Kick-off: outdoor inspection cart with a six-axis camera arm

Our railway maintenance clients walk to cabinets, points machines and pumps only to look at them. They want a driverless four-wheel cart that drives to set stations and aims a colour and a thermal camera with a six-axis arm. We plan 20 a year.

What it must do:
- Carry 5 kg (50 N) at the tool flange, which follows ISO 9409-1-50-4-M6 so that clients can fit other tools. The two cameras with their lens weigh about 0.4 kg.
- Take the arm's wrist at least 700 mm out from its base axis, ahead and to both sides.
- Run 8 hours on one charge at an average of 250 W, from a 25.6 V supply, and recharge without hands in a 10-hour night. The depot's upright inductive pad gives 300 W; its centre is 365 mm above the ground.
- Drive at 5 km/h or more, climb and park on 10° slopes, cross 20 mm steps, and turn round within a 3.5 m circle.
- With the arm folded for travel, stay within 1,400 mm long, 800 mm wide and 1,400 mm high, and weigh at most 140 kg.
- Live outdoors in sun, rain and road spray.
- Stop by itself for obstacles ahead. One red button must stop wheels and arm and close all their brakes, whatever the software does.
- Bear a hand pressed on the deck with 50 N, sinking less than 5 mm.

Cost: aim for €35,000 in parts and shop work per cart, and €40,000 for all tooling together. Processes and suppliers are open.

One technician must be able to reach battery, fuses and electronics with hand tools.

The designer's answer:

**What the slopes and the arm ask for**

At the 140 kg limit a 10° slope pulls with 1,373 N × sin 10° = 238 N. With some 27 N of rolling drag, two driven wheels of 280 mm need 265 × 0.14 / 2 = 18.6 N m each. The other hard case is the arm stretched level with 5 kg, which loads its shoulder and tries to tip the cart.

**Two driven wheels and two steered ones**

Skid steering needs no linkage. But turning on the spot drags the tyres sideways: 0.8 × 1,373 N × 0.29 m = 319 N m, or about 43 N m at each of four driven wheels. That means four drives of twice the torque. I drive the rear pair and steer the front.

Each rear wheel gets a bought 24 V, 300 W gear motor with brake: 0.78 N m × 32 × 0.85 = 21 N m rated, 45 peak. At 114 rpm the cart does 6 km/h.

The inner front wheel turns 37°, so the turning centre lies 585 / tan 37° + 198 = 974 mm from the centreline. The camera head then sweeps a radius of about 1.5 m. A servo turns one lever for both tie rods. At 140 kg the front tyres carry about 690 N; twisting their contact patches on the spot takes some 0.8 × 690 N × 25 mm = 14 N m. The servo gives 20 rated and 30 peak.

**Arm in front, battery behind**

Over the rear axle, the arm's 817 mm would end short of the nose, 835 mm away. So the arm stands over the front axle and the 21.9 kg battery lies over the rear one, where it also loads the driven wheels.

The base turns only 220° before the shoulder meets the bodywork. That is enough: with the shoulder turned to the front, the arm leans to either side.

**Keeping four wheels down on a step**

Four rigid wheels would lift one on a 20 mm step, perhaps a driven one. A front beam on a centre pivot follows the ground, but once a sideways arm has unloaded one rear wheel, nothing at the front holds the cart until the beam meets its stop. I use one sprung wishbone per side, which carries the kingpin directly.

The bought damper has 32 mm of stroke. Its lever about the pivot is 133 mm against the wheel's 242, which gives 33 mm up and 25 mm down. The price is about 8° of camber and some 13 mm of tyre scrub at full bump. With the wheels straight, the tie rods' inner balls lie on the wishbone axes, so that a bump doesn't steer.

Wishbones and knuckles are S355, cut, welded where needed, and reamed in jigs. Kingpins and stub axles are ground 42CrMo4.

**Six joints in two sizes**

Links of 425 and 392 mm give 817 mm to the wrist. With the wrist at its worst angle the flange is 0.96 m from the shoulder: 50 N × 0.96 = 48 N m. The arm's own 14 kg or so, centred about 0.45 m out, adds 62. The shoulder needs 110 N m.

A two-stage planetary gearbox is cheaper, but 5 arc minutes of play moves the cameras 1.4 mm at that reach, and it leaves little room for a cable through the middle. I choose strain-wave sets: 1.8 N m × 101 × 0.71 = 129 N m rated. The brake holds 1.6 × 101 = 162 N m. Sixteen M4 screws on a 77 mm circle hold 16 × 4.5 kN × 0.12 × 38.5 mm = 333 N m by friction. A crossed-roller bearing carries each output.

At a wrist, 50 N × 0.141 m plus about 2 N m of own weight makes 9; the small joint gives 14. The elbow could be a size between, but that means one more motor, reducer and pattern, so base, shoulder and elbow share the large one.

The 86 mm upper tube sees 162 N m / 13,300 mm³ = 12 MPa at its bored ends, so strength doesn't set its size.

**Castings, shells and the tooling budget**

Die-casting dies and injection moulds for seven large shells would far exceed €40,000. Housings and elbow piece are sand-cast A356, then milled where they fit. Motor cases, bearing plates and flanges are turned from 6061.

The shells are vacuum-formed ASA, which stands sunlight; they are 3 mm thick and need draft and generous radii. Hand-laid glass fibre also has cheap moulds, but costs hours on every cart. Caps, trims, ribs and screw cups are printed in PA12 powder and need no tools.

**A frame that leaves the shells unloaded**

The frame is welded from 30 × 30 × 2 mm S235 tube. If all 125 kg stood midway between the axles on the two lower rails alone, each would see 1,226 × 585 / 4 / 2 = 90 N m, or 48 MPa. That leaves a factor of almost five for kerbs. Four posts carry a 12 mm steel pedestal for the arm. Printed ribs and a leg stand on it and support the deck under a hand.

**Power and the red button**

8 h × 250 W = 2,000 Wh. A 25.6 V, 80 Ah lithium iron phosphate battery holds 2,048, which leaves no reserve for ageing, so I take 100 Ah, or 2,560 Wh. The drives beside it and the rails above let it grow only forward, to 400 mm long. The charge receiver sits at 365 mm height, about 21 mm behind the nose's outer face.

The button drops a safety relay. Its contacts open both main contactors, the torque-off inputs of arm controller and wheel driver, and the wheel brakes' circuits. The power board sits in a gasketed box, because the bay is open to the road.

**Cables through the arm, and one outside**

Power and data run from joint to joint through the hollow shafts. The camera plugs, 9 mm and more, don't pass the wrists' 8.2 mm bore. Their leads run outside in a 20 mm conduit, which draws up to 400 mm from a loop under the pedestal. While the head is wired, the conduit limits wrists 1 and 2 to a quarter turn each way and wrist 3 to a half.

**Assembly and service**

The frame is welded and coated; then come suspension, drives and steering, electronics, arm, battery, shells, wheels and last the rear cover. Each joint's cartridge is built on the bench and screwed into its housing.

For service, four screws free the rear cover, which slides back off two headed pins, is unplugged, and uncovers the electronics and the battery's posts. With its terminals, its rear clamp and the valance off too, the battery slides out at the tail.

**Check against the brief**

- Payload 5 kg: the motors hold it, with 110 of 129 N m at the shoulder; fast moves and the reducers' life are to be tested.
- Reach 700 mm: met, 817 mm ahead and to both sides.
- Flange: met, with four M6 on a 50 mm circle, a 63 mm spigot, a 31.5 mm recess and a 6 mm pin hole.
- Eight hours: met, 2,560 / 250 = 10.2 h from a new battery, and 8.2 h from one that has aged to 80 %.
- Charging: at the receiver's 10 A, a day's 2,000 Wh / 25.6 V = 78 Ah take 7.8 h, which leaves 2.2 h for losses and the slow last part; met above freezing. From empty, 100 Ah / 10 A = 10 h leave nothing for them; the buyer has to say whether a flat battery may take longer. Below 0 °C these cells mustn't be charged, and the model has no battery heater yet; it has to be worked out.
- Speed: met, 6 km/h.
- Climbing 10°: torque is enough, 18.6 of 21 N m; grip on wet ground is to be tested.
- Parking on 10°: missed in one case. Nose down, with the arm stretched ahead, the braked rear wheels carry an estimated 320 N against 221 N of pull. That needs a friction of 0.69, and the controller can't tell that a slope is wet. The front hubs must get spring brakes too, wired with the rear ones: on four wheels tan 10° = 0.18 is enough. Their room has to be worked out.
- Steps of 20 mm: travel is enough, and so is torque, 0.6 × 690 N × 0.14 m / 2 = 29 of 45 N m peak. But the rear tyres need a friction of about 0.6; to be tested, also wet. If they slip, tyres with more grip or driven front wheels are needed.
- Turning: met, about 3.0 m.
- Size: met. About 1,200 mm long with the camera head, 690 wide at full lock, 1,235 high.
- Mass: met, about 125 kg; the 15 kg left must also carry the front brakes and the scanner.
- Sun, rain and spray: to be tested.
- Obstacles ahead: missed. The radar isn't a safety channel and nothing looks backward, so the cart only creeps in reverse. A safety-rated outdoor scanner in the chin, if it fits there, with a second field that leaves out the pad for charging, must stop the wheels through a relay of its own that resets itself once the way is clear; the red button's relay waits for a hand. A pressure-sensitive edge at the tail must open the button's relay, and both cost extra. The scanner's room and window, and the edge's place, give and wiring, have to be worked out, and both are then to be tested. The chin's paint holds no metal flake, because the radar looks through it.
- Red button: missed for the arm. The circuit alone stops the wheels. The arm's brakes close as its 48 V supply dies, which a sinking arm could delay. They must get their own feed, cut by a contact extension on the safety relay, whose own six are taken, with one more wire through the joints. Plugs with a pole for it, and their room on the joints' boards, have to be worked out; then to be tested.
- Hand on the deck: an estimated 2 mm; to be tested.
- Service with hand tools: met; the arm's own two fuses sit behind the elbow's cap and the tool flange.
- Cost: not costed; parts and shop work have to be priced against €35,000, and the moulds and patterns against €40,000, before release. Formed shells, sand castings, printed parts and two joint sizes serve it.

With the arm stretched sideways, the lighter rear wheel keeps an estimated 99 N. Across a 10° slope, 221 N acting only 99 × 0.52 / 221 = 0.23 m up lifts it. The cart then leans on its front springs but doesn't fall: the arm's 110 N m and 221 N × an estimated 0.4 m = 88 N m stand against 1,275 N × cos 10° × 0.26 m = 326 N m. That too must be tested before release.

The model that follows doesn't have the front brakes, the scanner, the tail's edge, the arm brakes' own feed or the battery heater yet. It can't be released without them.

design.py (build123d, millimetres) builds the pieces and their assembly, and ends with product, the parts list, where each made piece names the folder of its shop programs. Its other words: bodies: what moves as one, the first standing still; joins: how the copies of a body hold; joints: a tree, each at 0 in the pose drawn; stops: copies that meet at the end of a range; loops: pins that close a linkage; couples: gears, screws, belts and cables; rolls: how it runs on the floor; springs: their two ends; cables: drawn only; order: each copy with the way it comes from, and how far; show: about six seconds of the product at work; along: threaded on before the wire is fixed; bends: pressed aside as the other moves; yearly: how many are made in a year; spec: the ratings, loads, sizes and flows of such a product; drives: what moves each axis; tools: tool points with their payload; tolerances: datums, sizes and fits that matter, by piece. Part 1 of 5:

FILE: design.py
"""Outdoor inspection cart: a four-wheel electric base under formed shells, with a six-axis arm that aims two cameras."""
import math
from functools import cache
from typing import NamedTuple

from build123d import *


# ---------------------------------------------------------------- sizes
# The front axle lies at y = 0, the nose points to -y, and +x is the cart's left.
WHEELBASE, TRACK, AXLE_Z = 585, 520, 140
TYRE_D, TYRE_W, BEAD_D, DISC_D = 280, 72, 152, 180
TREAD_GROOVES, TREAD_BLOCKS, TREAD_SLANT = (-14, 0, 14), 48, 25

WALL, SEAM_GAP, BOND = 3, 0.6, 0.1
SEAM_Y, SEAM_Z = 4, 446
BODY_HALF, DECK_Z, DECK_FALL, DECK_EDGE_R = 300, 532, 2.5, 32
NOSE_Y, NOSE_BULGE_Z, NOSE_BULGE_R, NOSE_PLAN_R = -250, 420, 420, 700
NOSE_TAPER, NOSE_CORNER_R, LIP_R = 2.5, 62, 14
UNDER_Z, UNDER_R, DRAFT = 302, 2300, 1
CHIN_Y, CHIN_BULGE_Z, CHIN_R, CHIN_HALF, CHIN_LEAN, FLARE_R, CHIN_EDGE_R = -230, 370, 650, 138, 3, 75, 20
SILL_Z, SILL_R, HEM_Z = 84, 30, 93
ARCH_Z, ARCH_R, SIDE_END_Y, TUCK_Y, TUCK = 125, 190, 430, 270, 24
SIDE_STEP_Y, SIDE_STEP_Z = 300, 420  # behind the cover the panel passes under the shelf
PORT_Z, PORT_R, LOCK_ROOM, LOCK_BUMP = 143, 86, 13, 3.5
WELL_R, WELL_DEPTH, WELL_LIP_R = 104, 45, 6
RIB_X, RIB_SPAN, RIB_T, SEAM_LAP = 168, (122, 262), 3.5, 14
LAMP_X, LAMP_Z, LAMP_W, LAMP_H, SURROUND, LENS_WALL = 205, 444, 43, 120, 4.5, 2.5
EYE_Z, EYE_D, FUNNEL_D = 455, 60, 88
PANEL_Y, PANEL_LEAN, COVE_R, UPTURN_Z = 121, 26, 45, 583
SLATS, SLAT_PITCH, SLAT_STEP, SLAT_Z = 7, 25.5, 6, 566
COVER_HALF, COVER_TAPER, COVER_WAIST_Z, WAIST_FALL, COVER_SIDE_R = 326, 1.6, 385, 10, 720
ROOF_Y, ROOF_Z, ROOF_FALL, ROOF_CROWN_R, ROOF_LAND = 200, 744, 14, 4000, 0.8
SLOPE_Y, SLOPE_Z, SLOPE_FALL, TAIL_Y, TAIL_TUCK, TAIL_CROWN_R = 734, 535, 52, 803, 2.5, 2200
ROOF_BEND_R, TAIL_BEND_R, COVER_EDGE_R = 120, 170, 46
CHEVRON = [(151 + 315 * math.tan(math.radians(ROOF_FALL)), 735), (151, 420), (387, 140)]  # the trim's rear edge (y, z), square to the roof
CHEVRON_FRONT = [(200, 735), (58, 425), (345, 140)]
HEM = [(387, 140), (600, 163), (815, 208)]  # the cover's lower edge
TRIM_T, TRIM_LAP, TRIM_EDGE_R, PANEL_GAP, PANEL_SEAL = 10, 14, 5, 4.2, 6
STOP_Y, STOP_CUP_D, BEACON_Y, BEACON_HOLE, TAIL_LAMP_Z, TAIL_LAMP_HALF = 309, 60, 588, 22.5, 414, 190
VALANCE_HALF, VALANCE_Y, VALANCE_END_Y, VALANCE_TOP_Z, VALANCE_R = 213, 692, 768, 220, 36
SCREW_SLOTS = {"upper": (-12, 452, 28, 16), "lower": (-12, 362, 28, 16), "deck": (27, 464, 28, 16), "chin": (-88, 207, 44, 22)}  # the flush covers over the shells' screws: y, z, length, width
CUP_FLANGE, CUP_FLOOR, CUP_LEDGE, CUP_WINDOW_Z, COVER_LEG = 6, 3, 1.5, -9, 8
HOSE_D, HOSE_BORE, HOSE_X, HOSE_DROP, HOSE_END, HOSE_CLIP_Y = 11, 8, -50, 19.5, (777.5, 215), (480, 600)

# Arm
ARM_Y, SHOULDER_Z, SHOULDER_H = SEAM_Y, 598, 162.5
UPPER_ARM, FOREARM, FOREARM_X = 425, 392.2, 7
BASE_TURN, SHOULDER_LEAN, FOREARM_RISE = 2, 29.5, 31
WRIST_X, WRIST_DROP, TOOL_REACH = 133.3, 99.7, 99.6
JOINT_GAP, RIM, CAP_WALL, CAP_FLOOR, CAP_TILT, CAP_EDGE_R, BOARD_T = 0.5, 2, 2.5, 2, 5, 6.5, 1.6
HOUSING_Z, CLAMP_RING_T = RIM + JOINT_GAP, 2
GASKET_T, GASKET_FREE = 2, 3  # closed-cell foam, squeezed by a third
RATIO = 101  # a 100:1 strain-wave set with its flexspline held
ELBOW_SPAN = 165
BASE_SPAN = (-200, 20)  # the joint itself turns 360 each way, but on the cart the shoulder meets the ribbed panel beyond these


class Large:
    """Base, shoulder and elbow joints. z runs from the seam at the output toward the cap."""
    name, d, room, hub, branch = "Large", 116, 106, 65.8, 72
    neck, neck_d, spigot, radial, radial_length = 12, 113, 106, 4, 10
    cap_low, cap_high, cap_top, cap_d = 18, 58.5, 61, 104
    unit_d, unit_circle, unit_screw, unit_length, unit_count = 110, 102, 4, 30, 12
    web, collar, cord, spline_d, race_d, cup_d = 3, 8, 2, 86, 88, 64
    out_circle, out_screw, out_length, out_count = 77, 4, 25, 16  # class 12.9 at 4.5 N m, 4.5 kN each at least: with a friction of 0.12 both rings of screws hold 330 N m, twice the brake's 162
    spline_z, hat_z, case_z, ring_z, ring_top, ring_d = 15, 30, 33, 38, 48, 92
    case_d, stator_d, gap_d, stator_z, stator_top, plate_z, brake_z = 90, 74, 45, 45, 75, 78, 85
    bearing, bearing_z, shaft_d, shaft_bore = (25, 37, 7), 37, 28, 19
    tube_d, tube_bore, cable_d, tube_bearing = 18, 15, 4, (17, 23, 4)
    brake_d, brake_circle, brake_screw, lead_r, lead_d = 64, 56, 3, 30, 3
    encoder_z, encoder_top, track_d, post_circle, post, top_post, board_d, board_bore = 98, 107.5, 34, 80, 25, 6, 96, 15
    plug_z, tube_port, branch_port, motor_swing = 4, 20, 30, -80
    brake_length, rated, peak = 25, 129, 150  # N m at the joint: 1.8 x 101 x 0.71


class Small:
    """The three wrist joints."""
    name, d, room, hub = "Small", 76, 67, 53.5
    neck, neck_d, spigot, radial, radial_length = 8, 74, 67, 3, 8
    cap_low, cap_high, cap_top, cap_d = 12, 43, 57, 69
    unit_d, unit_circle, unit_screw, unit_length, unit_count = 70, 63, 3, 25, 6
    web, collar, cord, spline_d, race_d, cup_d = 2, 6.4, 1.5, 50, 53, 35
    out_circle, out_screw, out_length, out_count = 44, 3, 20, 8  # class 12.9 at 2 N m: they hold 55 N m against the brake's 30
    spline_z, hat_z, case_z, ring_z, ring_top, ring_d = 10, 22, 24, 28, 36, 56
    case_d, stator_d, gap_d, stator_z, stator_top, plate_z, brake_z = 54, 41, 27, 34, 54, 57, 62
    bearing, bearing_z, shaft_d, shaft_bore = (17, 26, 5), 27, 19.5, 12.5
    tube_d, tube_bore, cable_d, tube_bearing = 11.5, 8.2, 3, (10, 15, 4)
    brake_d, brake_circle, brake_screw, lead_r, lead_d = 39, 33, 2.5, 17, 2
    encoder_z, encoder_top, track_d, post_circle, post, top_post, board_d, board_bore = 73, 82.5, 23, 47, 25, 12, 60, 9
    plug_z, tube_port, branch_port, motor_swing = 3, 10, 18, -75
    brake_length, rated, peak = 20, 14, 28


class Middle:
    """The coupling between elbow piece and forearm."""
    name, d, neck, neck_d, spigot, radial, radial_length = "Middle", 98, 12, 95, 88, 4, 10


WRIST_1_BRANCH, WRIST_2_BRANCH, WRIST_3_BRANCH = 54, WRIST_X - FOREARM_X - Small.hub, WRIST_DROP - Small.hub
RADIAL_SCREWS, CAP_SCREWS, BRAKE_SCREWS = 6, (60, 180, 300), (0, 120, 240)
LEAD_TURN, BRAKE_LEAD_TURN, ENCODER_LEAD_TURN, SIGNAL_D, LEAD_SLOT = 150, 90, 270, 1.2, 2
SLIP, WIDE_SLIP, PRESS, BEARING_FIT = 0.04, 0.1, 0.02, 0.01
DRIVE_FIT, TRACK_PLAY = 0.04, 0.02  # on a rotor shaft: wave generator and brake hub are pressed on, the encoder ring is bonded
TRACK_H, TRACK_GAP, HEAD_SINK, SPRING_ROOM, FELT_T, FELT_GRIP = 2, 0.5, 4.5, 1, 1.2, 0.5
UPPER_TUBE_D, FORE_TUBE_D, TUBE_WALL, FLARE_LENGTH, TUBE_SOCKET, SOCKET_WALL, LINK_PIN = 86, 75, 3, 16, 25, 2.5, (4, 10)
ELBOW_OUT = 72
FOOT_H, FOOT_D, FOOT_CIRCLE, FOOT_T, FOOT_STEP = SHOULDER_H - Large.hub, 149, 132, 12, 1.5
TOOL_SPIGOT, TOOL_RECESS, TOOL_CIRCLE, TOOL_STEP = 63, 31.5, 50, 6.5  # ISO 9409-1-50-4-M6
BRACKET_T, BRACKET_HALF, BRACKET_DROP, BRACKET_REACH, BRACKET_X = 4, 33, 30, 128, (-68, 36)
CAMERA_X, CAMERA_Y, THERMAL_X, THERMAL_Y = 18, -93, -43, -92
CONDUIT_D, CONDUIT_PLAY, GUIDE_D, CONDUIT_WAY, CONDUIT_ANCHOR, ANCHOR_EYE = 20, 2, 28, (-58, -72), (-132, 45), (22, -12)
HUB_FIT = 0.04  # makes the seats P7, for bearings with C3 play: the front wheels' outer rings turn under their load, in aluminium
SEAT_6003 = (35 - HUB_FIT) / 2

# Frame of 30 x 30 x 2 tube
TUBE, TUBE_T, RAIL_X, RAIL_Z, RAIL_Y, RACK_X, SLEEVE_D = 30, 2, 55, 100, (95, 710), 135, 10
POST_Y, TOWER_Z, CROSS_Y, CROSS_HALF = (-100, 110), 290, (480, 695), 185
PEDESTAL_Z, PEDESTAL_T, TOP_BAR_T, SHELF_T, PLATE_T = SHOULDER_Z - SHOULDER_H, 12, 15, 5, 5
RAIL_TOP, POST_TOP, RACK_Z = RAIL_Z + TUBE, PEDESTAL_Z - PEDESTAL_T - TOP_BAR_T, PEDESTAL_Z - SHELF_T - TUBE
SHELF_BOLT_Y, SERVO_BOLT_Y, RECEIVER_Z, OUTRIGGER_Y, TAIL_PLATE_Z = (175, 665), 45, 365, 405, 222
EDGE_BREAK = 0.4
DRAIN_D, DRAIN_AT = 8, 20  # under the front end of each rack rail, where rain from the pedestal gets in
BATTERY, BATTERY_Y, TRAY_Z, TRAY_T = (400, 172, 200), 530, RAIL_TOP + TUBE, 2  # lengthwise over the braked axle; it slides out at the tail
LEDGE, CLAMP, CLAMP_T, CLAMP_HALF, CLAMP_HOLE = 10, 25, 5, 75, (30, 9.5)  # it is held down by the ledges at the ends of its base, far below its posts
ANGLE_T, ANGLE_LEG, ANGLE_HOLE, ANGLE_LONG, TONGUE, CLINCH_D = 2, 36, 20, 36, 38, 6.4
COVER_PIN, COVER_SCREWS, FORK_Z, FORK_T, FORK_PLAY, TAIL_BLOCK_T = (272, 245), [(110, 779), (190, 773)], 13, 14, 0.4, 13
BUTTON_AT, BUTTON_LEDGE, ISOLATOR_AT, SWITCH_HOLE = (22, 776, 219), 3, (-200, 718), 22.5
RECEIVER_Y = POST_Y[0] - TUBE / 2 - 80  # brings the coil within 25 mm of the nose's skin
NOSE_BRACKET_X, WING_STEP_Y, CHIN_BAR, CHIN_BAR_HALF = 284, 28, 16, 127
RADAR, RADAR_EAR, RADAR_SCREW_X = 40, 14, 27  # behind the chin, between the front posts
GUARD_R, GUARD_T, GUARD_SCREWS, FLAP, FLAP_TURN = 152, 2.5, [(-72, 20), (72, 20)], 68, 42

# Front suspension and steering
PIVOT_X, PIVOT_Z, WISHBONE_T, LEG_W = 18, 110, 20, 25  # low and near the middle, so that the tyre scrubs little as it rises
CHANNEL, CHANNEL_T, CHANNEL_HALF, CHANNEL_TOP = 40, 5, 76, 138
LEG_Y = (POST_Y[0] + (TUBE + CHANNEL) / 2, POST_Y[1] - (TUBE + CHANNEL) / 2)
KINGPIN_X, KINGPIN_D, KINGPIN_SEAT, KINGPIN_BUSH, KINGPIN_HEAD = 198, 20, 14, 24, 28
KNUCKLE_H, KNUCKLE_W, KNUCKLE_OUT, STOP_REACH = 36, 34, 38, 28
STUB_PLUG, STUB_DEPTH, STUB_PIN, STUB_PIN_IN = 14, 20, (4, 32), 12  # the stub axle is pressed into the knuckle and pinned across
DAMPER_X, DAMPER_Y, DAMPER_TOP_X, DAMPER_EYE, DAMPER_FREE, DAMPER_STROKE = 162, 10, 86, 20, 210, 32  # 33 of bump and 25 of droop at the wheel
SPRING_D, SPRING_WIRE, SPRING_FROM, SPRING_SHORT, BUMP_RUBBER = 40, 6, 80, 30, 24
ARM_T, BALL_X, BALL_Y, BALL_Z, BALL_D, STUD_H, WASHER_T = 8, 196, -62, 168, 13, 17, 1.6
STEERING_Y, LEVER = -26, 55  # the lever points back, and its balls lie on the wishbones' axes, so that a bump doesn't steer the wheels
STEER, LOCK = 31, 37  # lever and inner wheel at full lock; the outer wheel then stands at 27, and both roll round one centre
END_PLAY, BUSH_FLANGE, BUSH_PLAY = 0.4, 2, 0.06
SERVO_Z, SERVO_CIRCLE, COLUMN_Z, STEERING_SHAFT_D = TOWER_Z + TUBE + PLATE_T, 62, 160, 22
COLUMN_BEARING, COLUMN_BORE, COLUMN_SEAT = (17, 35, 10), 36, 16  # servo plate and column pass over the 6003 on the steering shaft
PIN_D, PIN_END, TIE_D, STUB_SEAT, KEY_W, KEYWAY_TO = 10, 4.3, 12, 16.99, 6, 12.8
HUB_D, HUB_Z, HUB_CIRCLE, RIM_Z, AXLE_END = 46, (-22, 16), 70, 8, 33
DRIVE_BOLT, MOTOR_PLATE_T = 30, 6


# ---------------------------------------------------------------- sketches and tools
UP, DOWN, SIDES = (0, 0, 1), (0, 0, -1), (1, -1)


def sin(a):
    return math.sin(math.radians(a))


def cos(a):
    return math.cos(math.radians(a))


def tan(a):
    return math.tan(math.radians(a))


def outline(corners, plane=Plane.XY):
    """A face through corners (u, v), or (u, v, radius) where one is rounded."""
    with BuildSketch() as sketch:
        Polygon(*[c[:2] for c in corners], align=None)
        for u, v, radius in (c for c in corners if len(c) > 2):
            fillet(sketch.vertices().sort_by_distance((u, v, 0))[0], radius)
    return plane * sketch.face()


def across(corners, half=400):
    """The prism across the cart whose side view has these corners (y, z)."""
    return Solid.extrude(outline(corners, Plane.YZ.offset(-half)), (2 * half, 0, 0))


def block(x0, x1, y0, y1, z0, z1):
    return Solid.make_box(x1 - x0, y1 - y0, z1 - z0, Plane((x0, y0, z0)))


def rod(at, along, d, length):
    return Solid.make_cylinder(d / 2, length, Plane(at, z_dir=along))


def both(solid):
    return [solid, solid.mirror(Plane.YZ)]


def bulge(front_y, centre_z, radius, inset):
    """All that lies behind a face which is curved both in plan and in side view."""
    axis_y = front_y + NOSE_PLAN_R
    with BuildPart() as part:
        with BuildSketch(Plane.YZ):
            with Locations((front_y + radius, centre_z)):
                Circle(radius - inset)
            with Locations((front_y + 150, centre_z - 50)):
                Rectangle(400, 560, mode=Mode.INTERSECT)
        revolve(axis=Axis((0, axis_y, 0), (0, 0, 1)), revolution_arc=100)
    return part.solid().rotate(Axis((0, axis_y, 0), (0, 0, 1)), -50)


# ---------------------------------------------------------------- bodies of the shells; inset 0 is the outside, WALL the inside
@cache
def brow_body(inset):
    """The nose above the wheels."""
    back = SEAM_Y + 30
    half = [BODY_HALF - inset + (y - SEAM_Y) * tan(NOSE_TAPER) for y in (back, -300)]
    top = [DECK_Z - inset + (y - SEAM_Y) * tan(DECK_FALL) for y in (back, -300)]
    with BuildPart() as part:
        extrude(outline([(half[0], back), (-half[0], back), (-half[1], -300), (half[1], -300)]), amount=600, dir=(0, 0, 1))
        add(across([(back, 200), (back, top[0]), (-300, top[1]), (-300, 200)]), mode=Mode.INTERSECT)
        add(bulge(NOSE_Y, NOSE_BULGE_Z, NOSE_BULGE_R, inset), mode=Mode.INTERSECT)
        along = Vector(0, -cos(DRAFT), sin(DRAFT))
        add(Solid.make_cylinder(UNDER_R - inset, 500, Plane(Vector(0, SEAM_Y, UNDER_Z + UNDER_R) - along * 100, x_dir=(1, 0, 0), z_dir=along)), mode=Mode.INTERSECT)
        fillet([e for e in part.edges() if e.center().Y < -100 and e.bounding_box().size.Z > 100], NOSE_CORNER_R - inset)
        fillet([e for e in part.edges() if e.center().Y < 0 and e.bounding_box().min.Z > NOSE_BULGE_Z], DECK_EDGE_R - inset)
        fillet([e for e in part.edges() if e.center().Y < 0 and e.bounding_box().max.Z < UNDER_Z + 40], LIP_R - inset)
    return part.solid()


def flare(inset, top):
    """Corners (x, z) of the chin's side, which flares out into the wheel arch."""
    x = [CHIN_HALF - inset + (z - SILL_Z) * tan(CHIN_LEAN) for z in (0, top + inset)]
    return [(x[0], 0), (x[1], top + inset, FLARE_R + inset)]


@cache
def chin_body(inset):
    back, top = SEAM_Y + 30, UNDER_Z + 14
    side = Solid.extrude(outline([*flare(inset, top), (400, top + inset), (400, 0)], Plane.XZ.offset(-SEAM_Y)), Vector(-tan(DRAFT), -1, tan(DRAFT)) * 400)
    side = side.translate(Vector(tan(DRAFT), 1, -tan(DRAFT)) * 50)
    sill = [SILL_Z + inset - (y - SEAM_Y) * tan(DRAFT) for y in (back, -300)]
    with BuildPart() as part:
        add(across([(back, sill[0]), (back, top + 60), (-300, top + 60), (-300, sill[1])], CHIN_HALF + FLARE_R + 25))
        add(bulge(CHIN_Y, CHIN_BULGE_Z, CHIN_R, inset), mode=Mode.INTERSECT)
        add(both(side), mode=Mode.SUBTRACT)
        fillet([e for e in part.edges() if e.center().Y < -120 and e.bounding_box().max.Z < top + 20 and e.bounding_box().size.Y < 100
                or e.bounding_box().max.Z < SILL_Z + 15 and e.center().Y < 0], CHIN_EDGE_R - inset)
    return part.solid()


@cache
def nose_body(inset):
    return brow_body(inset) + chin_body(inset)


def lock_room(inset):
    r, w = TYRE_D / 2 + LOCK_ROOM + 4 + inset, TYRE_W / 2 + LOCK_ROOM + inset
    tyre = Solid.revolve(outline([(0, -w), (r, -w, w - 8), (r, w, w - 8), (0, w)], Plane.XZ), 360, Axis.Z)
    locked = (Plane((TRACK / 2, 0, AXLE_Z), x_dir=(0, -1, 0), z_dir=(1, 0, 0)) * tyre).rotate(Axis((KINGPIN_X, 0, 0), UP), LOCK)
    return locked.rotate(Axis((PIVOT_X, 0, PIVOT_Z), (0, -1, 0)), LOCK_BUMP)


@cache
def side_body(inset):
    """The left flank, with the rear half of the wheel arch."""
    top, x, y, end = ARCH_Z + ARCH_R, BODY_HALF - inset, TUCK_Y - inset * tan(TUCK / 2), SIDE_END_Y + 30
    wall, bend = flare(inset, top - 4)
    arch = outline([(wall[0] + ARCH_Z * tan(CHIN_LEAN), ARCH_Z), bend, (400, top + inset + 16), (400, ARCH_Z)], Plane.XZ.offset(-SEAM_Y))
    with BuildPart() as part:
        plan = [(100, SEAM_Y - 30), (x, SEAM_Y - 30), (x, y, 120 - inset), (x - (end - y) * tan(TUCK), end), (100, end)]
        extrude(outline(plan, Plane.XY.offset(SILL_Z + inset)), amount=SEAM_Z + 30 - SILL_Z - inset, dir=UP)
        fillet([e for e in part.edges().group_by(Axis.Z)[0] if e.bounding_box().min.X > 150], SILL_R - inset)
        revolve(arch, Axis((0, SEAM_Y, ARCH_Z), (1, 0, 0)), mode=Mode.SUBTRACT)
        fillet(part.edges().sort_by_distance((x, SEAM_Y + ARCH_R * cos(45), ARCH_Z + ARCH_R * sin(45)))[0], LIP_R - inset)
        add(lock_room(inset), mode=Mode.SUBTRACT)
    return part.solid()


def port():
    """The opening in the wheel arches for wishbones and tie rods."""
    return across([(SEAM_Y - PORT_R, 0), (SEAM_Y + PORT_R, 0), (SEAM_Y + PORT_R, PORT_Z + PORT_R, PORT_R - 1), (SEAM_Y - PORT_R, PORT_Z + PORT_R, PORT_R - 1)])


def panel_y(z):
    return PANEL_Y + (z - DECK_Z) * tan(PANEL_LEAN)


@cache
def deck_body(inset):
    """The rear deck, which sweeps up behind the arm."""
    shift, top, foot = inset / cos(PANEL_LEAN), UPTURN_Z + 60, SEAM_Z - 30
    half = [BODY_HALF - inset - (z - SEAM_Z) * tan(DRAFT) for z in (foot, top)]
    with BuildPart() as part:
        add(across([(SEAM_Y - 30, foot), (260, foot), (260, top), (panel_y(top) + shift, top), (panel_y(DECK_Z - inset) + shift, DECK_Z - inset, COVE_R + inset), (SEAM_Y - 30, DECK_Z - inset)]))
        extrude(outline([(half[0], foot), (half[1], top), (-half[1], top), (-half[0], foot)], Plane.XZ), amount=400, both=True, mode=Mode.INTERSECT)
        fillet([e for e in part.edges() if abs(e.center().X) > 200 and DECK_Z - 10 < e.center().Z < top - 1 and e.center().Y < 200], DECK_EDGE_R - inset)
    return part.solid()


def crowned(point, fall, radius, inset):
    """All that lies under a face through point (y, z), which falls to the rear and is crowned across the cart."""
    along, normal = Vector(0, cos(fall), -sin(fall)), Vector(0, sin(fall), cos(fall))
    return Solid.make_cylinder(radius - inset, 2400, Plane(Vector(0, *point) - normal * radius - along * 1200, x_dir=(1, 0, 0), z_dir=along))


def roof_plane(y):
    """The flat land along the crown, on which the fittings seal."""
    return Plane((0, y, ROOF_Z - (y - ROOF_Y) * tan(ROOF_FALL)), x_dir=(1, 0, 0), z_dir=(0, sin(ROOF_FALL), cos(ROOF_FALL))).offset(-ROOF_LAND)


@cache
def cover_body(inset):
    half, lean = COVER_HALF - inset, DRAFT / 2
    way = Vector(-tan(COVER_TAPER), 1, -tan(WAIST_FALL))
    with BuildSketch(Plane((0, CHEVRON[1][0], COVER_WAIST_Z), x_dir=(cos(COVER_TAPER), sin(COVER_TAPER), 0), z_dir=-way)) as flank:
        with BuildLine():
            skirt = Line((half + 550 * tan(lean), -550), (half, 0))
            shoulder = JernArc(skirt @ 1, skirt % 1, COVER_SIDE_R - inset, 48)
            Polyline(shoulder @ 1, (500, (shoulder @ 1).Y), (500, -550), skirt @ 0)
        make_face()
    with BuildPart() as part:
        add(block(-400, 400, 0, 900, -40, 830))
        add(crowned((ROOF_Y, ROOF_Z), ROOF_FALL, ROOF_CROWN_R, inset), mode=Mode.INTERSECT)
        add(crowned((SLOPE_Y, SLOPE_Z), SLOPE_FALL, TAIL_CROWN_R, inset), mode=Mode.INTERSECT)
        add(crowned((TAIL_Y, COVER_WAIST_Z), 90 + TAIL_TUCK, TAIL_CROWN_R, inset), mode=Mode.INTERSECT)
        for spot, radius in (((0, 650, 632), ROOF_BEND_R), ((0, TAIL_Y, 445), TAIL_BEND_R)):
            fillet(part.edges().sort_by_distance(spot)[0], radius - inset)
        add(both(Solid.extrude(flank.sketch.face().translate(way * -400), way * 1400)), mode=Mode.SUBTRACT)
        fillet([part.edges().sort_by_distance((x, 450, 700))[0] for x in (-240, 240)], COVER_EDGE_R - inset)
        split(bisect_by=roof_plane(ROOF_Y).offset(-inset), keep=Keep.BOTTOM)
    return part.solid()


@cache
def valance_body(inset):
    back, top = VALANCE_Y - 30, VALANCE_TOP_Z + 60
    half = [VALANCE_HALF - inset - (y - VALANCE_Y) * tan(3) for y in (back, 800)]
    with BuildPart() as part:
        add(across([(back, HEM_Z + inset), (VALANCE_END_Y - 12 - inset, HEM_Z + 5 + inset), (VALANCE_END_Y + 6 - inset, top), (back, top + 6)]))
        extrude(outline([(half[0], back), (half[1], 800), (-half[1], 800), (-half[0], back)]), amount=400, dir=(0, 0, 1), mode=Mode.INTERSECT)
        fillet([e for e in part.edges() if e.center().Y > VALANCE_Y - 10 and e.center().Z < VALANCE_TOP_Z], VALANCE_R - inset)
    return part.solid()


def stretched(points, more=80):
    """A line of points with both its ends drawn on."""
    a, b, c, d = (Vector(p) for p in (points[0], points[1], points[-2], points[-1]))
    first, last = a + (a - b).normalized() * more, d + (d - c).normalized() * more
    return [(first.X, first.Y), *points[1:-1], (last.X, last.Y)]


def behind(points, radius, shift=0):
    """All that lies behind a chevron."""
    top, apex, foot = [(y + shift, z) for y, z in stretched(points)]
    return across([top, (*apex, radius), foot, (1000, foot[1]), (1000, top[1])])


def over_hem():
    with BuildPart() as part:
        with BuildSketch(Plane.YZ):
            with BuildLine():
                ThreePointArc(*HEM)
                Polyline(HEM[2], (HEM[2][0], 900), (-50, 900), (-50, HEM[0][1]), HEM[0])
            make_face()
        extrude(amount=400, both=True)
    return part.solid()


# ---------------------------------------------------------------- holes and standard parts
PITCH = {2.5: 0.45, 3: 0.5, 4: 0.7, 5: 0.8, 6: 1, 8: 1.25, 10: 1.5, 12: 1.75}
CLEAR = {2.5: 2.9, 3: 3.4, 4: 4.5, 5: 5.5, 6: 6.6, 8: 9, 10: 11, 12: 13.5}


class Hole(NamedTuple):
    """thread: the tapped length, in a hole of nominal size d. sink: a 90 degree countersink's size. fine: the pitch, if it isn't the coarse one."""
    at: tuple
    along: tuple
    d: float
    depth: float
    thread: float = 0
    sink: float = 0
    reamed: bool = False
    fine: float = 0

    @property
    def pitch(self):
        return self.fine or PITCH[self.d]


def polar(circle, turn, z=0):
    return (circle / 2 * cos(turn), circle / 2 * sin(turn), z)


def spread(count, first=0):
    return [first + k * 360 / count for k in range(count)]


def turned(corners):
    """The half section of a turned piece, from corners (radius, z)."""
    return outline(corners, Plane.XZ)


def ring(outer, inner, z0, z1):
    return Solid.revolve(turned([(inner / 2, z0), (outer / 2, z0), (outer / 2, z1), (inner / 2, z1)]), 360, Axis.Z)


def drills(holes):
    """What the drills, taps and countersinks take away."""
    solids = []
    for h in holes:
        r = (h.d - h.pitch if h.thread else h.d) / 2
        mouth = [(h.sink / 2, -1), (h.sink / 2, 0), (h.d / 2, (h.sink - h.d) / 2)] if h.sink else [(h.d / 2, -0.5)]
        thread = [(h.d / 2, h.thread), (r, h.thread)] if h.thread else []
        section = turned([(0, mouth[0][1]), *mouth, *thread, (r, h.depth), (0, h.depth + r * tan(31))])
        solids.append(Plane(h.at, z_dir=h.along) * Solid.revolve(section, 360, Axis.Z))
    return solids


def threads(holes):
    return [{"male": False, "d": h.d, "pitch": h.pitch, "from": list(h.at), "to": list(Vector(h.at) + Vector(h.along) * h.thread)} for h in holes if h.thread]


def stud(d, z0, z1, pitch=None):
    return {"male": True, "d": d, "pitch": pitch or PITCH[d], "from": [0, 0, z0], "to": [0, 0, z1]}


def hexagon(flats, z0, z1):
    return Solid.extrude(outline([polar(flats / cos(30), t)[:2] for t in spread(6)], Plane.XY.offset(z0)), (0, 0, z1 - z0))


@cache
def make_cap_screw(d, length):
    head = {2.5: 4.5, 3: 5.5, 4: 7, 5: 8.5, 6: 10, 8: 13}[d]
    with BuildPart() as part:
        revolve(turned([(0, -length), (0.4 * d, -length), (d / 2, 0.1 * d - length), (d / 2, 0), (head / 2, 0), (head / 2, 0.9 * d), (head / 2 - 0.1 * d, d), (0, d)]), Axis.Z)
        add(hexagon(0.8 * d, 0.45 * d, d), mode=Mode.SUBTRACT)
    return part.part


@cache
def make_sunk_screw(d, length):
    with BuildPart() as part:
        revolve(turned([(0, -length), (0.4 * d, -length), (d / 2, 0.1 * d - length), (d / 2, -0.62 * d), (1.12 * d, 0), (0, 0)]), Axis.Z)
        add(hexagon(0.64 * d, -0.44 * d, 0), mode=Mode.SUBTRACT)
    return part.part


@cache
def make_button_screw(d, length):
    with BuildPart() as part:
        revolve(turned([(0, -length), (0.4 * d, -length), (d / 2, 0.1 * d - length), (d / 2, 0), (0.95 * d, 0), (0.95 * d, 0.1 * d), (0.7 * d, 0.4 * d), (0.4 * d, 0.55 * d), (0, 0.55 * d)]), Axis.Z)
        add(hexagon(0.6 * d, 0.2 * d, d), mode=Mode.SUBTRACT)
    return part.part


@cache
def make_nut(d, kind="lock"):
    flats, high = {5: (8, 4.7), 6: (10, 5.2), 8: (13, 6.8), 12: (18, 10.8)}[d]
    with BuildPart() as part:
        add(hexagon(flats, 0, d / 2 if kind == "thin" else high))
        if kind == "lock":
            add(ring(flats - 1, d, high, high + 0.3 * d))
        add(rod((0, 0, 0), UP, d, 2 * d), mode=Mode.SUBTRACT)
    return part.part


@cache
def make_ring(outer, inner, high):
    """Washers, bearing rings and other plain bought rings."""
    with BuildPart() as part:
        with BuildSketch():
            Circle(outer / 2)
            Circle(inner / 2, mode=Mode.SUBTRACT)
        extrude(amount=high)
    return part.part


@cache
def make_dowel(d, length):
    with BuildPart() as part:
        Cylinder(d / 2, length, align=(Align.CENTER, Align.CENTER, Align.MIN))
        chamfer(part.edges().filter_by(GeomType.CIRCLE), 0.1 * d)
    return part.part


@cache
def make_o_ring(bore, cord):
    with BuildPart() as part:
        Torus((bore + cord) / 2, cord / 2)
    return part.part


@cache
def make_e_clip():
    with BuildPart() as part:
        with BuildSketch():
            Circle(8)
            Circle(4, mode=Mode.SUBTRACT)
            with Locations((6, 0)):
                Rectangle(12, 6.5, mode=Mode.SUBTRACT)
        extrude(amount=1)
    return part.part


def post_depth(length, d):
    return min(length - 1.5, 4 / 3 * d + 4)


def post_threads(length, tail, d=3):
    return [stud(d, 0, -tail), *threads([Hole((0, 0, length), DOWN, d, 0, post_depth(length, d))])]


@cache
def make_post(length, tail, d=3):
    """A hexagonal spacer, male and female."""
    with BuildPart() as part:
        add(hexagon(5 / 3 * d, 0, length))
        add(rod((0, 0, 0), DOWN, d, tail))
        add(rod((0, 0, length), DOWN, d, post_depth(length, d)), mode=Mode.SUBTRACT)
    return part.part


def make_clinch_nut():
    with BuildPart() as part:
        add([ring(8.7, 5, 0, 2), ring(CLINCH_D, 5, -0.9, 0)])
    return part.part


def make_insert(d, length):
    with BuildPart() as part:
        add(ring(d + 1, d, -length, 0))
    return part.part


def make_gland(vent=False):
    """M12 x 1.5: for a cable of 3 to 6.5 mm, or shut by a membrane."""
    dome = [(6, 3.5), (6, 6, 1), (0, 6)] if vent else [(6, 5.5), (8.4, 5.5), (8.4, 16), (6, 22), (0, 22)]
    with BuildPart() as part:
        revolve(turned([(0, -8), (5.5, -8), (6, -7.5), *dome]), Axis.Z)
        add(hexagon(15, 0, 3.5))
        add(rod((0, 0, -8), UP, 6.5, 11 if vent else 30), mode=Mode.SUBTRACT)
    return part.part


# ---------------------------------------------------------------- shells and what is bonded into them
LAMP_Y = NOSE_Y + NOSE_PLAN_R - math.sqrt(NOSE_PLAN_R ** 2 - LAMP_X ** 2)
LAMP_BACK_Y, EYE_FLOOR_Y = LAMP_Y + 36, NOSE_Y + 22


def lamp_slot(grow, y0=NOSE_Y, y1=LAMP_BACK_Y):
    with BuildPart() as part:
        with BuildSketch(Plane.XZ.offset(-y1)):
            with Locations((LAMP_X, LAMP_Z)):
                SlotOverall(LAMP_H + 2 * grow, LAMP_W + 2 * grow, rotation=90)
        extrude(amount=y1 - y0)
    return part.solid()


def well_cut():
    return rod((0, ARM_Y, DECK_Z - 50), UP, 2 * (WELL_R + WELL_LIP_R + 1), 100)


def skin_plane(name, side=1):
    """On the skin at a screw's cover: x runs along the cover, z outward."""
    y, z, _, _ = SCREW_SLOTS[name]
    if name == "chin":
        x, low, to_rear, upward = CHIN_HALF, SILL_Z, tan(DRAFT) * (1 + tan(CHIN_LEAN)), tan(CHIN_LEAN)
    else:
        x, low, to_rear, upward = (BODY_HALF, SEAM_Z, 0, -tan(DRAFT)) if name == "deck" else (BODY_HALF, 0, tan(NOSE_TAPER), 0)
    origin = (side * (x + (y - SEAM_Y) * to_rear + (z - low) * upward), y, z)
    return Plane(origin, x_dir=(to_rear, side, 0) if upward else (0, 0, side), z_dir=(side, -to_rear, -upward))


def screw_slot(name):
    skin = skin_plane(name)
    with BuildPart() as part:
        with BuildSketch(Plane(skin.origin, x_dir=(0, skin.x_dir.Y, skin.x_dir.Z), z_dir=(1, 0, 0))):
            SlotOverall(*SCREW_SLOTS[name][2:])
        extrude(amount=2 * WALL, both=True)
    return part.solid()


CHIN_SCREW = (POST_Y[0] + (TUBE + CHIN_BAR) / 2, SCREW_SLOTS["chin"][1])


def screw_seat(name, side=1):
    """Where that screw enters the frame."""
    return Vector(side * CHIN_BAR_HALF, *CHIN_SCREW) if name == "chin" else Vector(side * NOSE_BRACKET_X, *SCREW_SLOTS[name][:2])


def make_screw_cup(name, side=1):
    """Bonded behind a slot in a shell."""
    (long, wide), top = SCREW_SLOTS[name][2:], Plane.XY.offset(-WALL - BOND)
    seat = Plane(skin_plane(name).location.inverse() * Plane(screw_seat(name), z_dir=(1, 0, 0)).location)
    with BuildPart() as hollow:
        with BuildSketch():
            SlotOverall(long - 2 * CUP_LEDGE, wide - 2 * CUP_LEDGE)
        extrude(amount=-20)
        split(bisect_by=seat.offset(CUP_FLOOR), keep=Keep.TOP)
    with BuildPart() as part:
        for more, deep in ((CUP_FLANGE, 2.5), (1, 20)):
            with BuildSketch(top):
                SlotOverall(long + 2 * more, wide + 2 * more)
            extrude(amount=-deep)
        split(bisect_by=seat, keep=Keep.TOP)
        add([hollow.part, rod(seat.origin, seat.z_dir, CLEAR[5], 2 * CUP_FLOOR), block(-COVER_LEG / 2 - 0.5, COVER_LEG / 2 + 0.5, -wide, wide, CUP_WINDOW_Z - 2.8, CUP_WINDOW_Z)], mode=Mode.SUBTRACT)
        if side < 0:
            mirror(about=Plane.YZ, mode=Mode.REPLACE)
    return part.part


def make_screw_cover(name):
    """A blade in the notch lifts it."""
    (long, wide), z = SCREW_SLOTS[name][2:], CUP_WINDOW_Z
    y = wide / 2 - CUP_LEDGE - 0.2
    leg = across([(y - 1.6, -WALL), (y - 1, z - 2.4), (y - 0.1, z - 2.4), (y + 0.7, z - 1), (y + 0.7, z - 0.65), (y, z + 0.05), (y, -WALL)], COVER_LEG / 2)
    with BuildPart() as part:
        with BuildSketch():
            SlotOverall(long - SEAM_GAP, wide - SEAM_GAP)
            with Locations((long / 2, 0)):
                Rectangle(3, 4, mode=Mode.SUBTRACT)
        extrude(amount=-WALL - BOND)
        add([leg, leg.rotate(Axis.Z, 180)])
    return part.part


def make_nose_shell():
    with BuildPart() as part:
        add(nose_body(0))
        add(nose_body(WALL), mode=Mode.SUBTRACT)
        add(block(-400, 400, -400, SEAM_Y - SEAM_GAP / 2, HEM_Z, 700), mode=Mode.INTERSECT)
        add([port(), well_cut(), rod((0, EYE_FLOOR_Y, EYE_Z), (0, -1, 0), FUNNEL_D, 50), *both(lamp_slot(0))], mode=Mode.SUBTRACT)
        add([slot for name in ("upper", "lower", "chin") for slot in both(screw_slot(name))], mode=Mode.SUBTRACT)
    return part.part


def side_step():
    top, end = SEAM_Z + 15, SIDE_END_Y + 15
    return across([(SIDE_STEP_Y, top), (SIDE_STEP_Y, SIDE_STEP_Z, 11), (end, SIDE_STEP_Z), (end, top)])


def make_side_panel(side):
    with BuildPart() as part:
        add(side_body(0))
        add(side_body(WALL), mode=Mode.SUBTRACT)
        add(block(110, 400, SEAM_Y + SEAM_GAP / 2, SIDE_END_Y, HEM_Z, SEAM_Z - SEAM_GAP / 2), mode=Mode.INTERSECT)
        add([port(), side_step()], mode=Mode.SUBTRACT)
        if side < 0:
            mirror(about=Plane.YZ, mode=Mode.REPLACE)
    return part.part


def make_rear_deck():
    with BuildPart() as part:
        add(deck_body(0))
        add(deck_body(WALL), mode=Mode.SUBTRACT)
        add(block(-400, 400, SEAM_Y + SEAM_GAP / 2, panel_y(UPTURN_Z), SEAM_Z + SEAM_GAP / 2, 700), mode=Mode.INTERSECT)
        add([well_cut(), *both(screw_slot("deck"))], mode=Mode.SUBTRACT)
    return part.part


def panel_plane():
    """y runs up the ribbed panel from its lower edge, z out of it."""
    return Plane((0, panel_y(SLAT_Z), SLAT_Z), x_dir=(1, 0, 0), z_dir=(0, -cos(PANEL_LEAN), sin(PANEL_LEAN))).offset(BOND)


def slats(lift):
    """All that lies under the panel's back, or with lift under its face."""
    corners = [(-30, -20), (-30, 0)]
    for k in range(1, SLATS):
        corners += [(k * SLAT_PITCH, 0), (k * SLAT_PITCH + 3, SLAT_STEP)]
    end = SLATS * SLAT_PITCH
    with BuildPart() as part:
        with BuildSketch(Plane.YZ) as profile:
            Polygon(*corners, (end, 0), (end + 30, 0), (end + 30, -20), align=None)
            fillet(profile.vertices().filter_by_position(Axis.Y, SLAT_STEP - 1, SLAT_STEP + 1), 2.5)
            if lift:
                offset(amount=lift)
        extrude(amount=330, both=True)
    return part.solid()


def panel_outline():
    """The trim's opening, less the room for its seal."""
    plane = panel_plane()
    opening = section(cover_body(TRIM_T + PANEL_GAP), section_by=plane.offset((SLAT_STEP + WALL) / 2), mode=Mode.PRIVATE).face()
    return plane.to_local_coords(opening)


def make_ribbed_panel():
    edge = panel_outline()
    with BuildPart() as part:
        add(slats(WALL))
        add(slats(0), mode=Mode.SUBTRACT)
        extrude(edge, amount=SLAT_STEP + WALL, both=True, mode=Mode.INTERSECT)
        split(bisect_by=Plane.XZ, keep=Keep.BOTTOM)
    return part.part


def levelled(shape):
    """From the cart's frame into the cover's own, in which its roof is level."""
    return shape.rotate(Axis.X, ROOF_FALL)


def cover_holes():
    roof = [Hole(tuple(levelled(roof_plane(y).origin)), DOWN, d, 6) for y, d in ((STOP_Y, STOP_CUP_D), (BEACON_Y, BEACON_HOLE))]
    return [*roof, Hole(tuple(levelled(Vector(0, TAIL_Y, TAIL_LAMP_Z))), tuple(levelled(Vector(0, -1, 0))), 8, 16)]


def cover_blank(inset):
    return levelled(cover_body(inset) & behind(CHEVRON, 30) & over_hem())


def make_rear_cover():
    with BuildPart() as part:
        add(cover_blank(0))
        add([levelled(cover_body(WALL)), *drills(cover_holes())], mode=Mode.SUBTRACT)
    return part.part


@cache
def trim_body():
    """The blue rim round the cover's mouth, with a lap that is bonded inside the cover."""
    skin, front = cover_body(0), behind(CHEVRON_FRONT, 48)
    with BuildPart() as part:
        add(skin)
        add(front, mode=Mode.INTERSECT)
        fillet([e for e in part.edges() if e.center().Z > HEM_Z and all(body.shell().distance_to(e @ 0.5) < 0.01 for body in (skin, front))], TRIM_EDGE_R)
        add(behind(CHEVRON, 30, -0.4), mode=Mode.SUBTRACT)
        add(cover_body(WALL + BOND) & (behind(CHEVRON, 30, -3) - behind(CHEVRON, 30, TRIM_LAP)))
        add(cover_body(TRIM_T), mode=Mode.SUBTRACT)
        add(over_hem(), mode=Mode.INTERSECT)
    return part.solid()


def make_trim(side, upper):
    """The rim in four lengths that suit the printer"""
    z = CHEVRON[1][1] + 8
    with BuildPart() as part:
        add(trim_body())
        add(block(BOND / 2, 400, 0, 500, *((z + BOND, 800) if upper else (100, z))), mode=Mode.INTERSECT)
        if side < 0:
            mirror(about=Plane.YZ, mode=Mode.REPLACE)
    return part.part


def make_panel_seal():
    """Foam tape inside the rim, on which the ribbed panel's edge closes."""
    with BuildPart() as part:
        add(panel_plane() * block(-400, 400, 0, 300, -1.5, SLAT_STEP + WALL + 1.5))
        add(cover_body(TRIM_T + BOND), mode=Mode.INTERSECT)
        add(cover_body(TRIM_T + BOND + PANEL_SEAL), mode=Mode.SUBTRACT)
    return part.part


def button_notch():
    """In the valance's upper edge, behind the cover's hem."""
    half, low, top = 2 * BUTTON_AT[0] + 6, VALANCE_TOP_Z - 20, VALANCE_TOP_Z + 15
    return Solid.extrude(outline([(-half, top), (-half, low, 8), (half, low, 8), (half, top)], Plane.XZ.offset(-VALANCE_Y)), (0, 100, 0))


def make_valance():
    with BuildPart() as part:
        add(valance_body(0))
        add([valance_body(WALL), button_notch()], mode=Mode.SUBTRACT)
        add(block(-400, 400, VALANCE_Y, 900, 0, VALANCE_TOP_Z), mode=Mode.INTERSECT)
    return part.part


def make_well(front):
    """Half of the collar that lines the arm's opening and rounds its edge."""
    body, y = (brow_body, (-250, SEAM_Y - SEAM_GAP / 2)) if front else (deck_body, (SEAM_Y + SEAM_GAP / 2, 200))
    lip, top, low, edge = WELL_R + WELL_LIP_R + 1 - 2 * BOND, DECK_Z + 20, DECK_Z - WELL_DEPTH, ARM_Y - WELL_R
    with BuildPart() as part:
        revolve(turned([(WELL_R, low), (WELL_R + 2.5, low), (WELL_R + 2.5, DECK_Z - 17), (lip + 8, DECK_Z - 11), (lip + 8, top), (WELL_R, top)]).translate((0, ARM_Y, 0)), Axis((0, ARM_Y, 0), UP))
        if front:
            add([block(-11, 11, edge - 9, edge - 1, PEDESTAL_Z, top), across([(edge - 5, low - 10), (edge - 5, top), (NOSE_Y + 35, top), (NOSE_Y + 35, DECK_Z - 22)], RIB_T)])
        add(body(WALL + BOND), mode=Mode.INTERSECT)
        add(Pos(0, ARM_Y) * ring(2 * lip, 2 * WELL_R, DECK_Z - 11, top) & body(0))
        add(block(-200, 200, *y, 0, 700), mode=Mode.INTERSECT)
        fillet([e for e in part.edges() if abs(math.hypot((e @ 0.5).X, (e @ 0.5).Y - ARM_Y) - WELL_R) < 0.01 and e.bounding_box().min.Z > DECK_Z - 6], WELL_LIP_R)
    return part.part


def make_nose_rib(side):
    """Bonded under the nose's deck. Its web stands on the pedestal's wing, its rib runs forward to the brow, and the rear deck's edge lies on its lap."""
    (x0, x1), y, top, t = RIB_SPAN, SEAM_Y - 8, DECK_Z - WALL, RIB_T
    foot = [(y - 6, PEDESTAL_Z), (y + 5, PEDESTAL_Z), (y + 10, PEDESTAL_Z + 2), (y + 10, PEDESTAL_Z + 4), (y - 6, PEDESTAL_Z + 4)]  # its ramp rides up on the wing
    with BuildPart() as part:
        add([block(x0, x1, y - 14, SEAM_Y + SEAM_LAP, top - 20, top), block(RIB_X - 8, RIB_X + 8, NOSE_Y + 50, y, top - 20, top)])
        add(brow_body(WALL + 3), mode=Mode.SUBTRACT)
        add([block(x0, x1, y - t, y, PEDESTAL_Z, top), across([(y, PEDESTAL_Z + 30), (y, top), (NOSE_Y + 45, top), (NOSE_Y + 45, top - 30)], t / 2).translate((RIB_X, 0, 0))])
        extrude(outline(foot, Plane.YZ.offset(x0)), amount=x1 - x0, dir=(1, 0, 0))
        add(brow_body(WALL + BOND), mode=Mode.INTERSECT)
        if side < 0:
            mirror(about=Plane.YZ, mode=Mode.REPLACE)
    return part.part


def make_lamp_surround(side):
    """Rolls the skin in to the lens; its flange is bonded behind the shell."""
    opening = lamp_slot(-SURROUND)
    with BuildPart() as part:
        add([lamp_slot(-0.2) & brow_body(0), lamp_slot(5) & brow_body(WALL + BOND)])
        add([brow_body(WALL + 3), opening], mode=Mode.SUBTRACT)
        rims = Wire.combine([e for e in part.edges() if e.geom_type != GeomType.LINE and opening.distance_to(e @ 0.5) < 0.01])
        fillet(rims.sort_by(Axis.Y)[0].edges(), 2.5)
        if side < 0:
            mirror(about=Plane.YZ, mode=Mode.REPLACE)
    return part.part


def make_lamp_lens(side):
    """An opal lens, set back in its surround, with a flange behind that and a pocket for the lamp."""
    with BuildPart() as part:
        add([lamp_slot(-SURROUND - BOND) & brow_body(WALL), (lamp_slot(1) & brow_body(WALL + 3 + BOND)) - brow_body(WALL + 6)])
        add(lamp_slot(-SURROUND - LENS_WALL) & brow_body(WALL + 3), mode=Mode.SUBTRACT)
        if side < 0:
            mirror(about=Plane.YZ, mode=Mode.REPLACE)
    return part.part


def make_lamp_module():
    with BuildPart() as part:
        with BuildSketch():
            SlotOverall(*[size - 2 * (SURROUND + LENS_WALL + BOND) for size in (LAMP_H, LAMP_W)], rotation=90)
        extrude(amount=6)
        with Locations(*[(0, y, 6) for y in (-30, -15, 0, 15, 30)]):
            Box(5, 5, 1.5, align=(Align.CENTER, Align.CENTER, Align.MIN))
    return part.part


def eye_plane():
    return Plane((0, EYE_FLOOR_Y, EYE_Z), x_dir=(1, 0, 0), z_dir=(0, -1, 0))

def make_eye_funnel():
    at, r = eye_plane(), FUNNEL_D / 2 - 0.3
    plug = at * Solid.revolve(turned([(0, -3), (EYE_D / 2 + 4, -3), (r, 8), (r, 30), (0, 30)]), 360, Axis.Z)
    funnel = at * Solid.revolve(turned([(0, -4), (22, -4), (22, 0), (EYE_D / 2 + BOND, 0), (EYE_D / 2 + BOND, 6), (r - 1.5, 19), (r - 1.5, 31), (0, 31)]), 360, Axis.Z)
    with BuildPart() as part:
        add([plug & brow_body(0), (at * Solid.make_cylinder(r + 8, 30) & brow_body(WALL + BOND)) - brow_body(WALL + 3)])
        add(funnel, mode=Mode.SUBTRACT)
    return part.part


def make_eye_bezel():
    with BuildPart() as part:
        revolve(turned([(24 + BOND, 0), (EYE_D / 2, 0), (EYE_D / 2, 15, 1), (EYE_D / 2 - 3, 15, 1), (24 + BOND, 7)]), Axis.Z)
    return part.part


def make_eye_lamp():
    with BuildPart() as part:
        revolve(turned([(0, -22), (21, -22), (21, 0), (24, 0), (24, 6, 1), (0, 7)]), Axis.Z)
    return part.part


def make_stop_cup():
    r = STOP_CUP_D / 2 - 0.3
    with BuildPart() as part:
        revolve(turned([(11.25, -25), (r, -25), (r, -WALL - 3), (r + 9, -WALL - 3), (r + 9, -WALL), (r, -WALL), (r, 0), (r - 2.5, 0), (r - 2.5, -22), (11.25, -22)]), Axis.Z)
        add(rod((0, r - 2, -HOSE_DROP), (0, 1, 0), HOSE_BORE - BOND, 16))  # drains the cup
        add(rod((0, r - 5, -HOSE_DROP), (0, 1, 0), 4.8, 20), mode=Mode.SUBTRACT)
    return part.part


def make_drain_hose():
    """Leads the stop cup's water down the inside of the cover and out at the tail's hem."""
    start = STOP_CUP_D / 2 + 1
    corners = [roof_plane(STOP_Y).from_local_coords((x, y, -HOSE_DROP)) for x, y in ((0, start), (0, start + 35), (HOSE_X, start + 105), (HOSE_X, 345))]
    with BuildPart() as part:
        with BuildLine() as path:
            FilletPolyline(*corners, (HOSE_X, HOSE_END[0], PEDESTAL_Z), (HOSE_X, *HOSE_END), radius=50)
        with BuildSketch(Plane(corners[0], z_dir=corners[1] - corners[0])):
            Circle(HOSE_D / 2)
            Circle(HOSE_BORE / 2, mode=Mode.SUBTRACT)
        sweep(path=path.wire())
    return part.part


def make_hose_clip():
    """z = 0 on the roof's skin."""
    top = -WALL - BOND
    with BuildPart() as part:
        add([block(-12, 12, -12, 12, top - 2, top), block(-2, 2, -4, 4, -HOSE_DROP, top), rod((0, -4, -HOSE_DROP), (0, 1, 0), HOSE_D + 3, 8)])
        add(rod((0, -4, -HOSE_DROP), (0, 1, 0), HOSE_D + BOND, 8), mode=Mode.SUBTRACT)
    return part.part


def make_stop_button():
    with BuildPart() as part:
        revolve(turned([(0, -40), (9.5, -40), (9.5, -14), (11, -14), (11, 0), (15, 0), (15, 12), (10, 12), (10, 20), (20, 22), (20, 30, 4), (0, 32)]), Axis.Z)
    return part.part


def make_beacon_base():
    with BuildPart() as part:
        add(ring(46, 22.5, 0, 6))  # squeezed to 5
    return part.part


def make_beacon():
    with BuildPart() as part:
        revolve(turned([(0, -16), (11, -16), (11, 5), (21, 5), (19, 19, 12), (0, 21)]), Axis.Z)
    return part.part


def make_panel_nut(d, flats, high):
    with BuildPart() as part:
        add(hexagon(flats, 0, high))
        add(rod((0, 0, 0), UP, d, high), mode=Mode.SUBTRACT)
    return part.part


def make_tail_lamp():
    with BuildPart() as part:
        with BuildSketch(Plane.XZ.offset(-TAIL_Y - 20)):
            with Locations((0, TAIL_LAMP_Z)):
                SlotOverall(2 * TAIL_LAMP_HALF, 17)
        extrude(amount=50)
        add(cover_body(-11), mode=Mode.INTERSECT)
        add(cover_body(-BOND), mode=Mode.SUBTRACT)
    return part.part


def make_cover_socket(side):
    """A fork, bonded to the cover's flank. It slides forward under the head of a pin on the shelf, which then holds the cover's front down."""
    (x, y), z, r = COVER_PIN, PEDESTAL_Z + FORK_Z, (PIN_D + FORK_PLAY) / 2
    tip, top = y - 24, z + FORK_T
    prongs = [(tip, z + 4), (y - 12, z), (y + 18, z), (y + 18, top), (y - 12, top), (tip, top - 4)]
    slot = [(x - r - 5, tip), (x + r + 5, tip), (x + r, y - 12), (x + r, y + 7, 5), (x - r, y + 7, 5), (x - r, y - 12)]
    with BuildPart() as part:
        extrude(outline(prongs, Plane.YZ.offset(x - 16)), amount=70, dir=(1, 0, 0))
        add(block(300, 340, y - 25, y + 25, z, z + 40))
        add(cover_body(WALL + BOND), mode=Mode.INTERSECT)
        extrude(outline(slot, Plane.XY.offset(z)), amount=FORK_T, dir=UP, mode=Mode.SUBTRACT)
        if side < 0:
            mirror(about=Plane.YZ, mode=Mode.REPLACE)
    return part.part


def make_tail_block(side):
    """Bonded inside the tail and round its corner to the flank."""
    (x, y, low), z = BUTTON_AT, TAIL_PLATE_Z + PLATE_T
    with BuildPart() as part:
        add(block(BOND, 340, 725, 820, z, z + 40))
        add(cover_body(WALL + TAIL_BLOCK_T), mode=Mode.SUBTRACT)
        add([block(BOND, 2 * x, y - 16, 820, low, z + 16), *[block(a - 9, a + 9, b - 8, 820, z, z + 16) for a, b in COVER_SCREWS]])
        add(block(2 * x - 4, 10 - HOSE_X, HOSE_END[0] - 10, 820, z, z + 40))
        add(cover_body(WALL + BOND), mode=Mode.INTERSECT)
        add([block(4, 2 * x - 4, y - 16, y + 14.5, low + BUTTON_LEDGE, z + 40), rod(BUTTON_AT, UP, SWITCH_HOLE, BUTTON_LEDGE), *[rod((a, b, z), UP, 6, 11) for a, b in COVER_SCREWS]], mode=Mode.SUBTRACT)
        if side < 0:
            mirror(about=Plane.YZ, mode=Mode.REPLACE)
            add(rod((HOSE_X, HOSE_END[0], z), UP, HOSE_D + 0.6, 40), mode=Mode.SUBTRACT)
    return part.part


def angle_section(lean):
    """A shell bracket's bonded leg rises at x = 0 and leans in by lean; its foot lies on z = 0, toward -x."""
    t = ANGLE_T
    x = -t / cos(lean)
    return [(-ANGLE_HOLE - 10, 0), (0, 0, 2 * t), (-ANGLE_LEG * tan(lean), ANGLE_LEG), (-ANGLE_LEG * tan(lean) - t * cos(lean), ANGLE_LEG - t * sin(lean)), (x - t * tan(lean), t, t), (-ANGLE_HOLE - 10, t)]


def angle_tongue():
    return [(-ANGLE_HOLE - 10, -TONGUE - 8, 3), (10 - ANGLE_HOLE, -TONGUE - 8, 3), (10 - ANGLE_HOLE, TONGUE + 8, 3), (-ANGLE_HOLE - 10, TONGUE + 8, 3)]


def make_angle(tongue=False, lean=0, hole=CLEAR[5]):
    with BuildPart() as part:
        extrude(outline(angle_section(lean), Plane.XZ), amount=ANGLE_LONG / 2, both=True)
        if tongue:
            extrude(outline(angle_tongue()), amount=ANGLE_T, dir=UP)
        add([rod((-ANGLE_HOLE, y, 0), UP, hole, ANGLE_T) for y in ((-TONGUE, TONGUE) if tongue else (0,))], mode=Mode.SUBTRACT)
    return part.part


# Where the left brackets lie: (origin, turn about z, upside down)
INNER = BODY_HALF - WALL - BOND
TUCK_X = BODY_HALF - (OUTRIGGER_Y + 8 - TUCK_Y) * tan(TUCK) - (WALL + BOND) / cos(TUCK)
ANGLES = {
    "side front": ((INNER, 50, PEDESTAL_Z + ANGLE_T), 0, True),
    "side rear": ((INNER, 195, PEDESTAL_Z + ANGLE_T), 0, True),
    "side low": ((TUCK_X, OUTRIGGER_Y + 8, RAIL_TOP - ANGLE_T), TUCK, False),
    "deck": ((INNER + (SEAM_Z - PEDESTAL_Z) * tan(DRAFT), 122, PEDESTAL_Z), 0, False),
    "valance": ((VALANCE_HALF - WALL - BOND - 19 * tan(3), VALANCE_Y + 19, TAIL_PLATE_Z), 3, True),
}


def angle_place(name, side):
    (x, y, z), turn, hanging = ANGLES[name]
    return Plane((side * x, y, z), x_dir=(side * cos(turn), sin(turn), 0), z_dir=DOWN if hanging else UP).location


def angle_screw(name, side):
    """Where that bracket's screw stands, in plan."""
    (x, y, z), turn, _ = ANGLES[name]
    reach = TONGUE if name == "deck" else 0
    return (side * (x - ANGLE_HOLE * cos(turn) - reach * sin(turn)), y - ANGLE_HOLE * sin(turn) + reach * cos(turn))


# ---------------------------------------------------------------- couplings: a spigot in a neck, radial screws, and a dowel in a slot; a rubber band seals them and the seam
def radial_planes(s, d):
    """Where the screws, and last the dowel, meet diameter d; z points outward."""
    return [Plane(polar(d, t, -s.neck / 2), x_dir=UP, z_dir=polar(2, t)) for t in [*spread(RADIAL_SCREWS, 30), 0]]


def slip(s):
    return SLIP if s is Small else WIDE_SLIP


def neck_holes(s, at=Plane.XY):
    planes = [Plane(at.location * p.location) for p in radial_planes(s, s.neck_d)]
    depth = (s.neck_d - s.spigot) / 2 + 1
    return [Hole(tuple(p.origin), tuple(-p.z_dir), CLEAR[s.radial], depth, sink=2.24 * s.radial) for p in planes[:-1]]


def neck_slot(s):
    """Open to the mouth, so that a joint draws off with its dowel."""
    half = (s.radial + SLIP) / 2
    return block(s.spigot / 2 - 1, s.neck_d / 2 + 1, -half, half, -(s.neck + s.radial + 1) / 2, 0)


def spigot_bore(s):
    return s.spigot - 2 * (s.radial_length - 1)


def spigot_holes(s):
    planes, wall = radial_planes(s, s.spigot), s.radial_length - 1
    return [*[Hole(tuple(p.origin), tuple(-p.z_dir), s.radial, wall + 3.5, wall + 2) for p in planes[:-1]],
            Hole(tuple(planes[-1].origin), tuple(-planes[-1].z_dir), s.radial, wall + 1.5, reamed=True)]


def spigot_corners(s):
    """From the tip to the rim, which shuts the neck's slot and carries the band across the seam."""
    r = (s.spigot - slip(s)) / 2
    return [(spigot_bore(s) / 2, -s.neck), (r - 0.5, -s.neck), (r, 0.5 - s.neck), (r, 0), (s.neck_d / 2, 0), (s.neck_d / 2, RIM)]


def neck_corners(s):
    """From the bottom of the bore out over the mouth to the shoulder behind the band."""
    return [(s.spigot / 2, -s.neck - 1), (s.spigot / 2, -0.5), (s.spigot / 2 + 0.5, 0), (s.neck_d / 2, 0), (s.neck_d / 2, -s.neck)]


def neck_cuts(s, at):
    """What is machined off a casting to leave a neck."""
    bore, mouth = s.spigot / 2, neck_corners(s)
    section = turned([(0, -s.neck - 1), *mouth, (bore + 12, -s.neck), (bore + 12, 8), (0, 8)])
    return [at.location * Solid.revolve(section, 360, Axis.Z), at.location * neck_slot(s), *drills(neck_holes(s, at))]


def band_bore(s):
    """The band is stretched on by a good 2 per cent."""
    return round(0.979 * s.neck_d, 1)


@cache
def make_band(s):
    with BuildPart() as part:
        add(ring(s.d + 1, band_bore(s), -s.neck, RIM))
    return part.part
